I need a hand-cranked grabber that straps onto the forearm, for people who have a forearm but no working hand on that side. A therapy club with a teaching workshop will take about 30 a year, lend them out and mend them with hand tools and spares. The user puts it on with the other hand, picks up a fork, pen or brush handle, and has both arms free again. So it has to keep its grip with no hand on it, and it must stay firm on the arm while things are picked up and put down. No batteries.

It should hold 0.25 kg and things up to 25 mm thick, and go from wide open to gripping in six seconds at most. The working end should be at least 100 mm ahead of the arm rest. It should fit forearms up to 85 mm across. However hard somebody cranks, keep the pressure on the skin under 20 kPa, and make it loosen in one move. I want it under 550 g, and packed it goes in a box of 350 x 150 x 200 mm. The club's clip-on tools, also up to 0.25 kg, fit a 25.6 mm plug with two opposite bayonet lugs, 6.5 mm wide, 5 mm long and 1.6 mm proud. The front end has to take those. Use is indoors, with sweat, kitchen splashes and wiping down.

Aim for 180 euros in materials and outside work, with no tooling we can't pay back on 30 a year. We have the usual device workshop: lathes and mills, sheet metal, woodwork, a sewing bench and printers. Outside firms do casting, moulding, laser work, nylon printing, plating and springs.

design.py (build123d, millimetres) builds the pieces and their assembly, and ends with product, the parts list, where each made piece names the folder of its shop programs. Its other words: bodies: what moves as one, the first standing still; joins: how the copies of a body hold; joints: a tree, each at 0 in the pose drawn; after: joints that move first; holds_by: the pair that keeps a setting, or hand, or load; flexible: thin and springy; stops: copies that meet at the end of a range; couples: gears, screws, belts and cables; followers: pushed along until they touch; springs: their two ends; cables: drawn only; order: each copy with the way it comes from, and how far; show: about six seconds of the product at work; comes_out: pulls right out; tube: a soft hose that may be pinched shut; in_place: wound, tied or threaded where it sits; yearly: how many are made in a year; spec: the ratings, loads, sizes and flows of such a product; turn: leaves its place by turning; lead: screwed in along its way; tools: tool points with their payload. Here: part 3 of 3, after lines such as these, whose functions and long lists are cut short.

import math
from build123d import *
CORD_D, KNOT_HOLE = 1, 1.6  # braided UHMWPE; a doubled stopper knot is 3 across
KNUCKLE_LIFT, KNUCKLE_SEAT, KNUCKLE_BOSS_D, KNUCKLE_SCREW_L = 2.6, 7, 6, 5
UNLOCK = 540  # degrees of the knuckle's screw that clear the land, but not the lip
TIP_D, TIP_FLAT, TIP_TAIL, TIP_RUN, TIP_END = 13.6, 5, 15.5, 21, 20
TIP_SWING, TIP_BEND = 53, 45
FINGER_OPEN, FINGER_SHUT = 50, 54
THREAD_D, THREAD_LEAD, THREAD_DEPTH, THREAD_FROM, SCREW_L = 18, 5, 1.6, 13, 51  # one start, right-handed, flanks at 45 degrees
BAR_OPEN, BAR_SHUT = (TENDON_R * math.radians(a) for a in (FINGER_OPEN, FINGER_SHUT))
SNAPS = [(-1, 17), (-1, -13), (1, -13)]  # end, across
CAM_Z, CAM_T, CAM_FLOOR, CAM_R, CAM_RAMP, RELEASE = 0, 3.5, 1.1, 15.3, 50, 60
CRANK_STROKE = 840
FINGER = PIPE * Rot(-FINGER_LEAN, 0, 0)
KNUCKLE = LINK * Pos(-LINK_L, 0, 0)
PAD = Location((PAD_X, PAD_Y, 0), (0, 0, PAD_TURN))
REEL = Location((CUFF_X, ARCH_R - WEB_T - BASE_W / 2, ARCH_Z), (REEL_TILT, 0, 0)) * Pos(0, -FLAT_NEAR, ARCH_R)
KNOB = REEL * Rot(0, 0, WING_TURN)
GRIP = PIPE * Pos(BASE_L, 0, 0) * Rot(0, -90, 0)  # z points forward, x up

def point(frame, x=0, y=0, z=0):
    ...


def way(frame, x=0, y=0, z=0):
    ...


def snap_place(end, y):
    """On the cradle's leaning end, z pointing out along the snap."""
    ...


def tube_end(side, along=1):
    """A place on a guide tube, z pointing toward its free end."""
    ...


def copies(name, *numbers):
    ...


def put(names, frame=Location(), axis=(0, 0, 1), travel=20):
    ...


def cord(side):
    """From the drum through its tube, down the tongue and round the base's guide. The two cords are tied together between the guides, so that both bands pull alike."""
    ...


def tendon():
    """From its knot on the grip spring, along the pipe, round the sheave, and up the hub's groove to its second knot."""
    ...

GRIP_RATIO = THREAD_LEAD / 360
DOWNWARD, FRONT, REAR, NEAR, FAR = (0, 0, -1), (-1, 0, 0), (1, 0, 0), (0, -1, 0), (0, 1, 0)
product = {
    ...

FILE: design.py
    # Hand-powered: there is no supply, motor, sensor or board. The cables are the cuff's two cords and the finger's tendon.
    "cables": [
        *[{"d": CORD_D, "finish": "black braid", "through": cord(side)} for side in (-1, 1)],
        {"d": CORD_D, "finish": "white braid", "through": tendon()},
    ],
    "order": [
        put("Base-1"),
        put(copies("Insert", *range(1, 7))),
        put(copies("Insert", 7, 8), axis=NEAR),
        {"group": "draw bar", "steps": [
            put("Draw bar-1"),
            put("Grip spring-1", axis=FRONT),
            put("Anchor screw-1")]},
        put("@draw bar", travel=50),

        {"group": "grip screw", "steps": [
            put("Grip screw-1"),
            put("Wheel washer-1", axis=FRONT, travel=50)]},
        {**put("@grip screw", axis=REAR, travel=SCREW_L + 2), "lead": THREAD_LEAD, "at": GRIP.position},  # thread and washer are greased
        put(copies("Keeper pin", 1, 2), travel=35),
        {"group": "finger", "steps": [
            put("Finger tip-1"),
            put("Knuckle insert-1", KNUCKLE),
            put("Finger link-1", KNUCKLE, REAR),
            put("Knuckle screw-1", KNUCKLE)]},
        {"group": "sheave block", "steps": [
            put("Sheave block-1"),
            put("Insert-15", FINGER, DOWNWARD),
            put("Sheave-1", FINGER),
            put("Axle-1", FINGER, NEAR, 30)]},
        {"group": "cap", "steps": [
            put("Cap-1"),
            put("Insert-16", FINGER)]},
        {"group": "arm", "steps": [
            put("Pipe-1"),
            put(copies("Insert", 13, 14), axis=DOWNWARD),
            put("@sheave block", axis=FRONT, travel=100),
            put("Collar-1", axis=FRONT, travel=100),
            put("Collar screw-1", FINGER, DOWNWARD),  # then the tendon is pushed down the collar's hole on a nylon leader, and out of the pipe's rear
            {"put": ["Finger spring-1"], "path": [way(FINGER, *NEAR) * 5, way(FINGER, 0, 0, 1) * 25]},
            put("@finger", FINGER, travel=30),
            put("Pivot pin-1", FINGER, NEAR, 30),
            put("@cap", axis=FRONT, travel=30),
            put("Pipe screw-3", FINGER)]},
        {"put": ["@arm"], "path": [(-25, 0, 0), (0, 0, 50)]},  # the tendon is tied to the grip spring first, and knotted at the hub once the pipe is home
        put(copies("Pipe screw", 1, 2), axis=DOWNWARD),
        {"group": "reel base", "steps": [
            put("Reel base-1"),
            put(copies("Insert", 19, 20), REEL, DOWNWARD),
            put(["Pawl-1", "Pawl-2"], REEL)]},  # cam, pawls, teeth, journals and balls are greased
        {"group": "cam", "steps": [
            put("Release cam-1"),
            put("Release shaft-1", REEL)]},
        {"group": "reel", "steps": [
            put("Reel housing-1"),
            put("Spool-1", REEL, DOWNWARD, 30),  # both cords are knotted in the bare spool first, and led out of the open housing's sockets
            put("@reel base", REEL, DOWNWARD),
            put(copies("Housing screw", 1, 2, 3), REEL, DOWNWARD),
            put("Detent spring-1", REEL, DOWNWARD),
            put("Ball-4", REEL, DOWNWARD),
            put("@cam", REEL, DOWNWARD, 50)]},
        {"group": "cuff", "steps": [
            put("Cuff-1"),
            put("Cuff flap-1", REEL, (0, 1, -1)),
            put(copies("Spring stud", 1, 2), REEL, DOWNWARD),
            put(copies("Stud lock nut", 1, 2), REEL),
            {"group": "backing", "steps": [
                put("Backing plate-1"),
                put(copies("Insert", 17, 18), REEL)]},
            put("@backing", REEL, DOWNWARD),
            put("@reel", REEL),
            put(copies("Ear screw", 1, 2), REEL, travel=30),
            put(copies("Backing screw", 1, 2), REEL, DOWNWARD),
            put("Liner-1", REEL, DOWNWARD),
            {"put": copies("Pawl spring", 1, 2), "in_place": "opened"},
            put(copies("Stud nut", 1, 2), REEL),
            {"put": ["Front guide tube-1", "Rear guide tube-1"], "in_place": "threaded"},
            put("Tube wrap-1", REEL * tube_end(1)),
            {"put": ["Cable tie-1"], "in_place": "tied"}]},
        put("Lid-1"),
        put(copies("Lid screw", *range(1, 7))),
        put(copies("Insert", *range(9, 13))),
        put("Cradle-1"),
        put(copies("Cradle screw", 1, 2, 3, 4)),
        *[put(f"Snap socket-{n}", PAD * snap_place(*snap)) for n, snap in enumerate(SNAPS, 1)],
        put("Pad-1", travel=30),
        *[put(f"Snap cap-{n}", PAD * snap_place(*snap)) for n, snap in enumerate(SNAPS, 1)],
        {"put": copies("Pad strap", 1, 2), "in_place": "wound"},
        put(copies("Trough tape", 1, 2)),
        put("Rim tape-1", PAD, (0, -2, 1)),
        put("@cuff", axis=(0, -1, 1), travel=90),
        put(copies("Band spacer", 1, 2), axis=NEAR),
        put(copies("Cuff screw", 1, 2), axis=NEAR),
        {"group": "crank", "steps": [
            put("Crank-1"),
            put("Insert-21", REEL),
            put("Handle sleeve-1", REEL),
            put("Handle-1", REEL),
            put("Handle screw-1", REEL, travel=30)]},
        put("Thrust washer-1", REEL, travel=30),
        put(copies("Ball spring", 1, 2, 3), REEL, travel=30),
        put(copies("Ball", 1, 2, 3), REEL),
        put("@crank", REEL, travel=30),
        put("Retainer-1", REEL),
        put(copies("Crank screw", 1, 2), REEL),
        put("Knob-1", REEL),
        put("Knob pin-1", KNOB, FAR),
    ],
    "show": [
        {"move": {"release": RELEASE}, "seconds": 0.3},
        {"move": {"crank": -CRANK_STROKE, "handle": CRANK_STROKE, "grip": -BAR_OPEN / GRIP_RATIO, "lock screw": UNLOCK}, "seconds": 1},
        {"move": {"knuckle.slide": KNUCKLE_LIFT, "release": 0}, "seconds": 0.3},
        {"move": {"knuckle.turn": 60}, "seconds": 0.3},
        {"move": {"knuckle.turn": 0}, "seconds": 0.3},
        {"move": {"knuckle.slide": 0}, "seconds": 0.2},
        {"move": {"crank": 0, "handle": 0, "lock screw": 0}, "seconds": 1.8, "steady": True},
        {"move": {"clutch": 360, "handle": -360}, "seconds": 0.7, "steady": True},
        {"move": {"grip": BAR_SHUT / GRIP_RATIO}, "seconds": 1.3},
        {"move": {"grip": 0}, "seconds": 0.7},
    ],
    # Finger: 0.3 N m on the wheel pulls the tendon with 72 N, and the finger's spring leaves 0.5 N m. That is 10 N of grip, three times what the payload needs.
    # The grip spring limits the tendon to about 160 N, however hard the wheel is turned.
    "spec": {
        "grams": 455,
        "size": [370, 128, 180],  # 339 long with the cap off, as it is packed
        "work": [{"drive": "grip", "by": "hand", "out": "finger", "travel": FINGER_OPEN + FINGER_SHUT, "newtons": 500}],
        "loads": [{"joint": "crank", "newton_metres": 1.5}, {"joint": "finger", "newton_metres": 0.5}],
    },
    "tools": [{"on": "Finger tip-1", "at": point(KNUCKLE * Rot(0, 0, TIP_SWING), -TIP_RUN), "payload_kg": 0.25}],
}
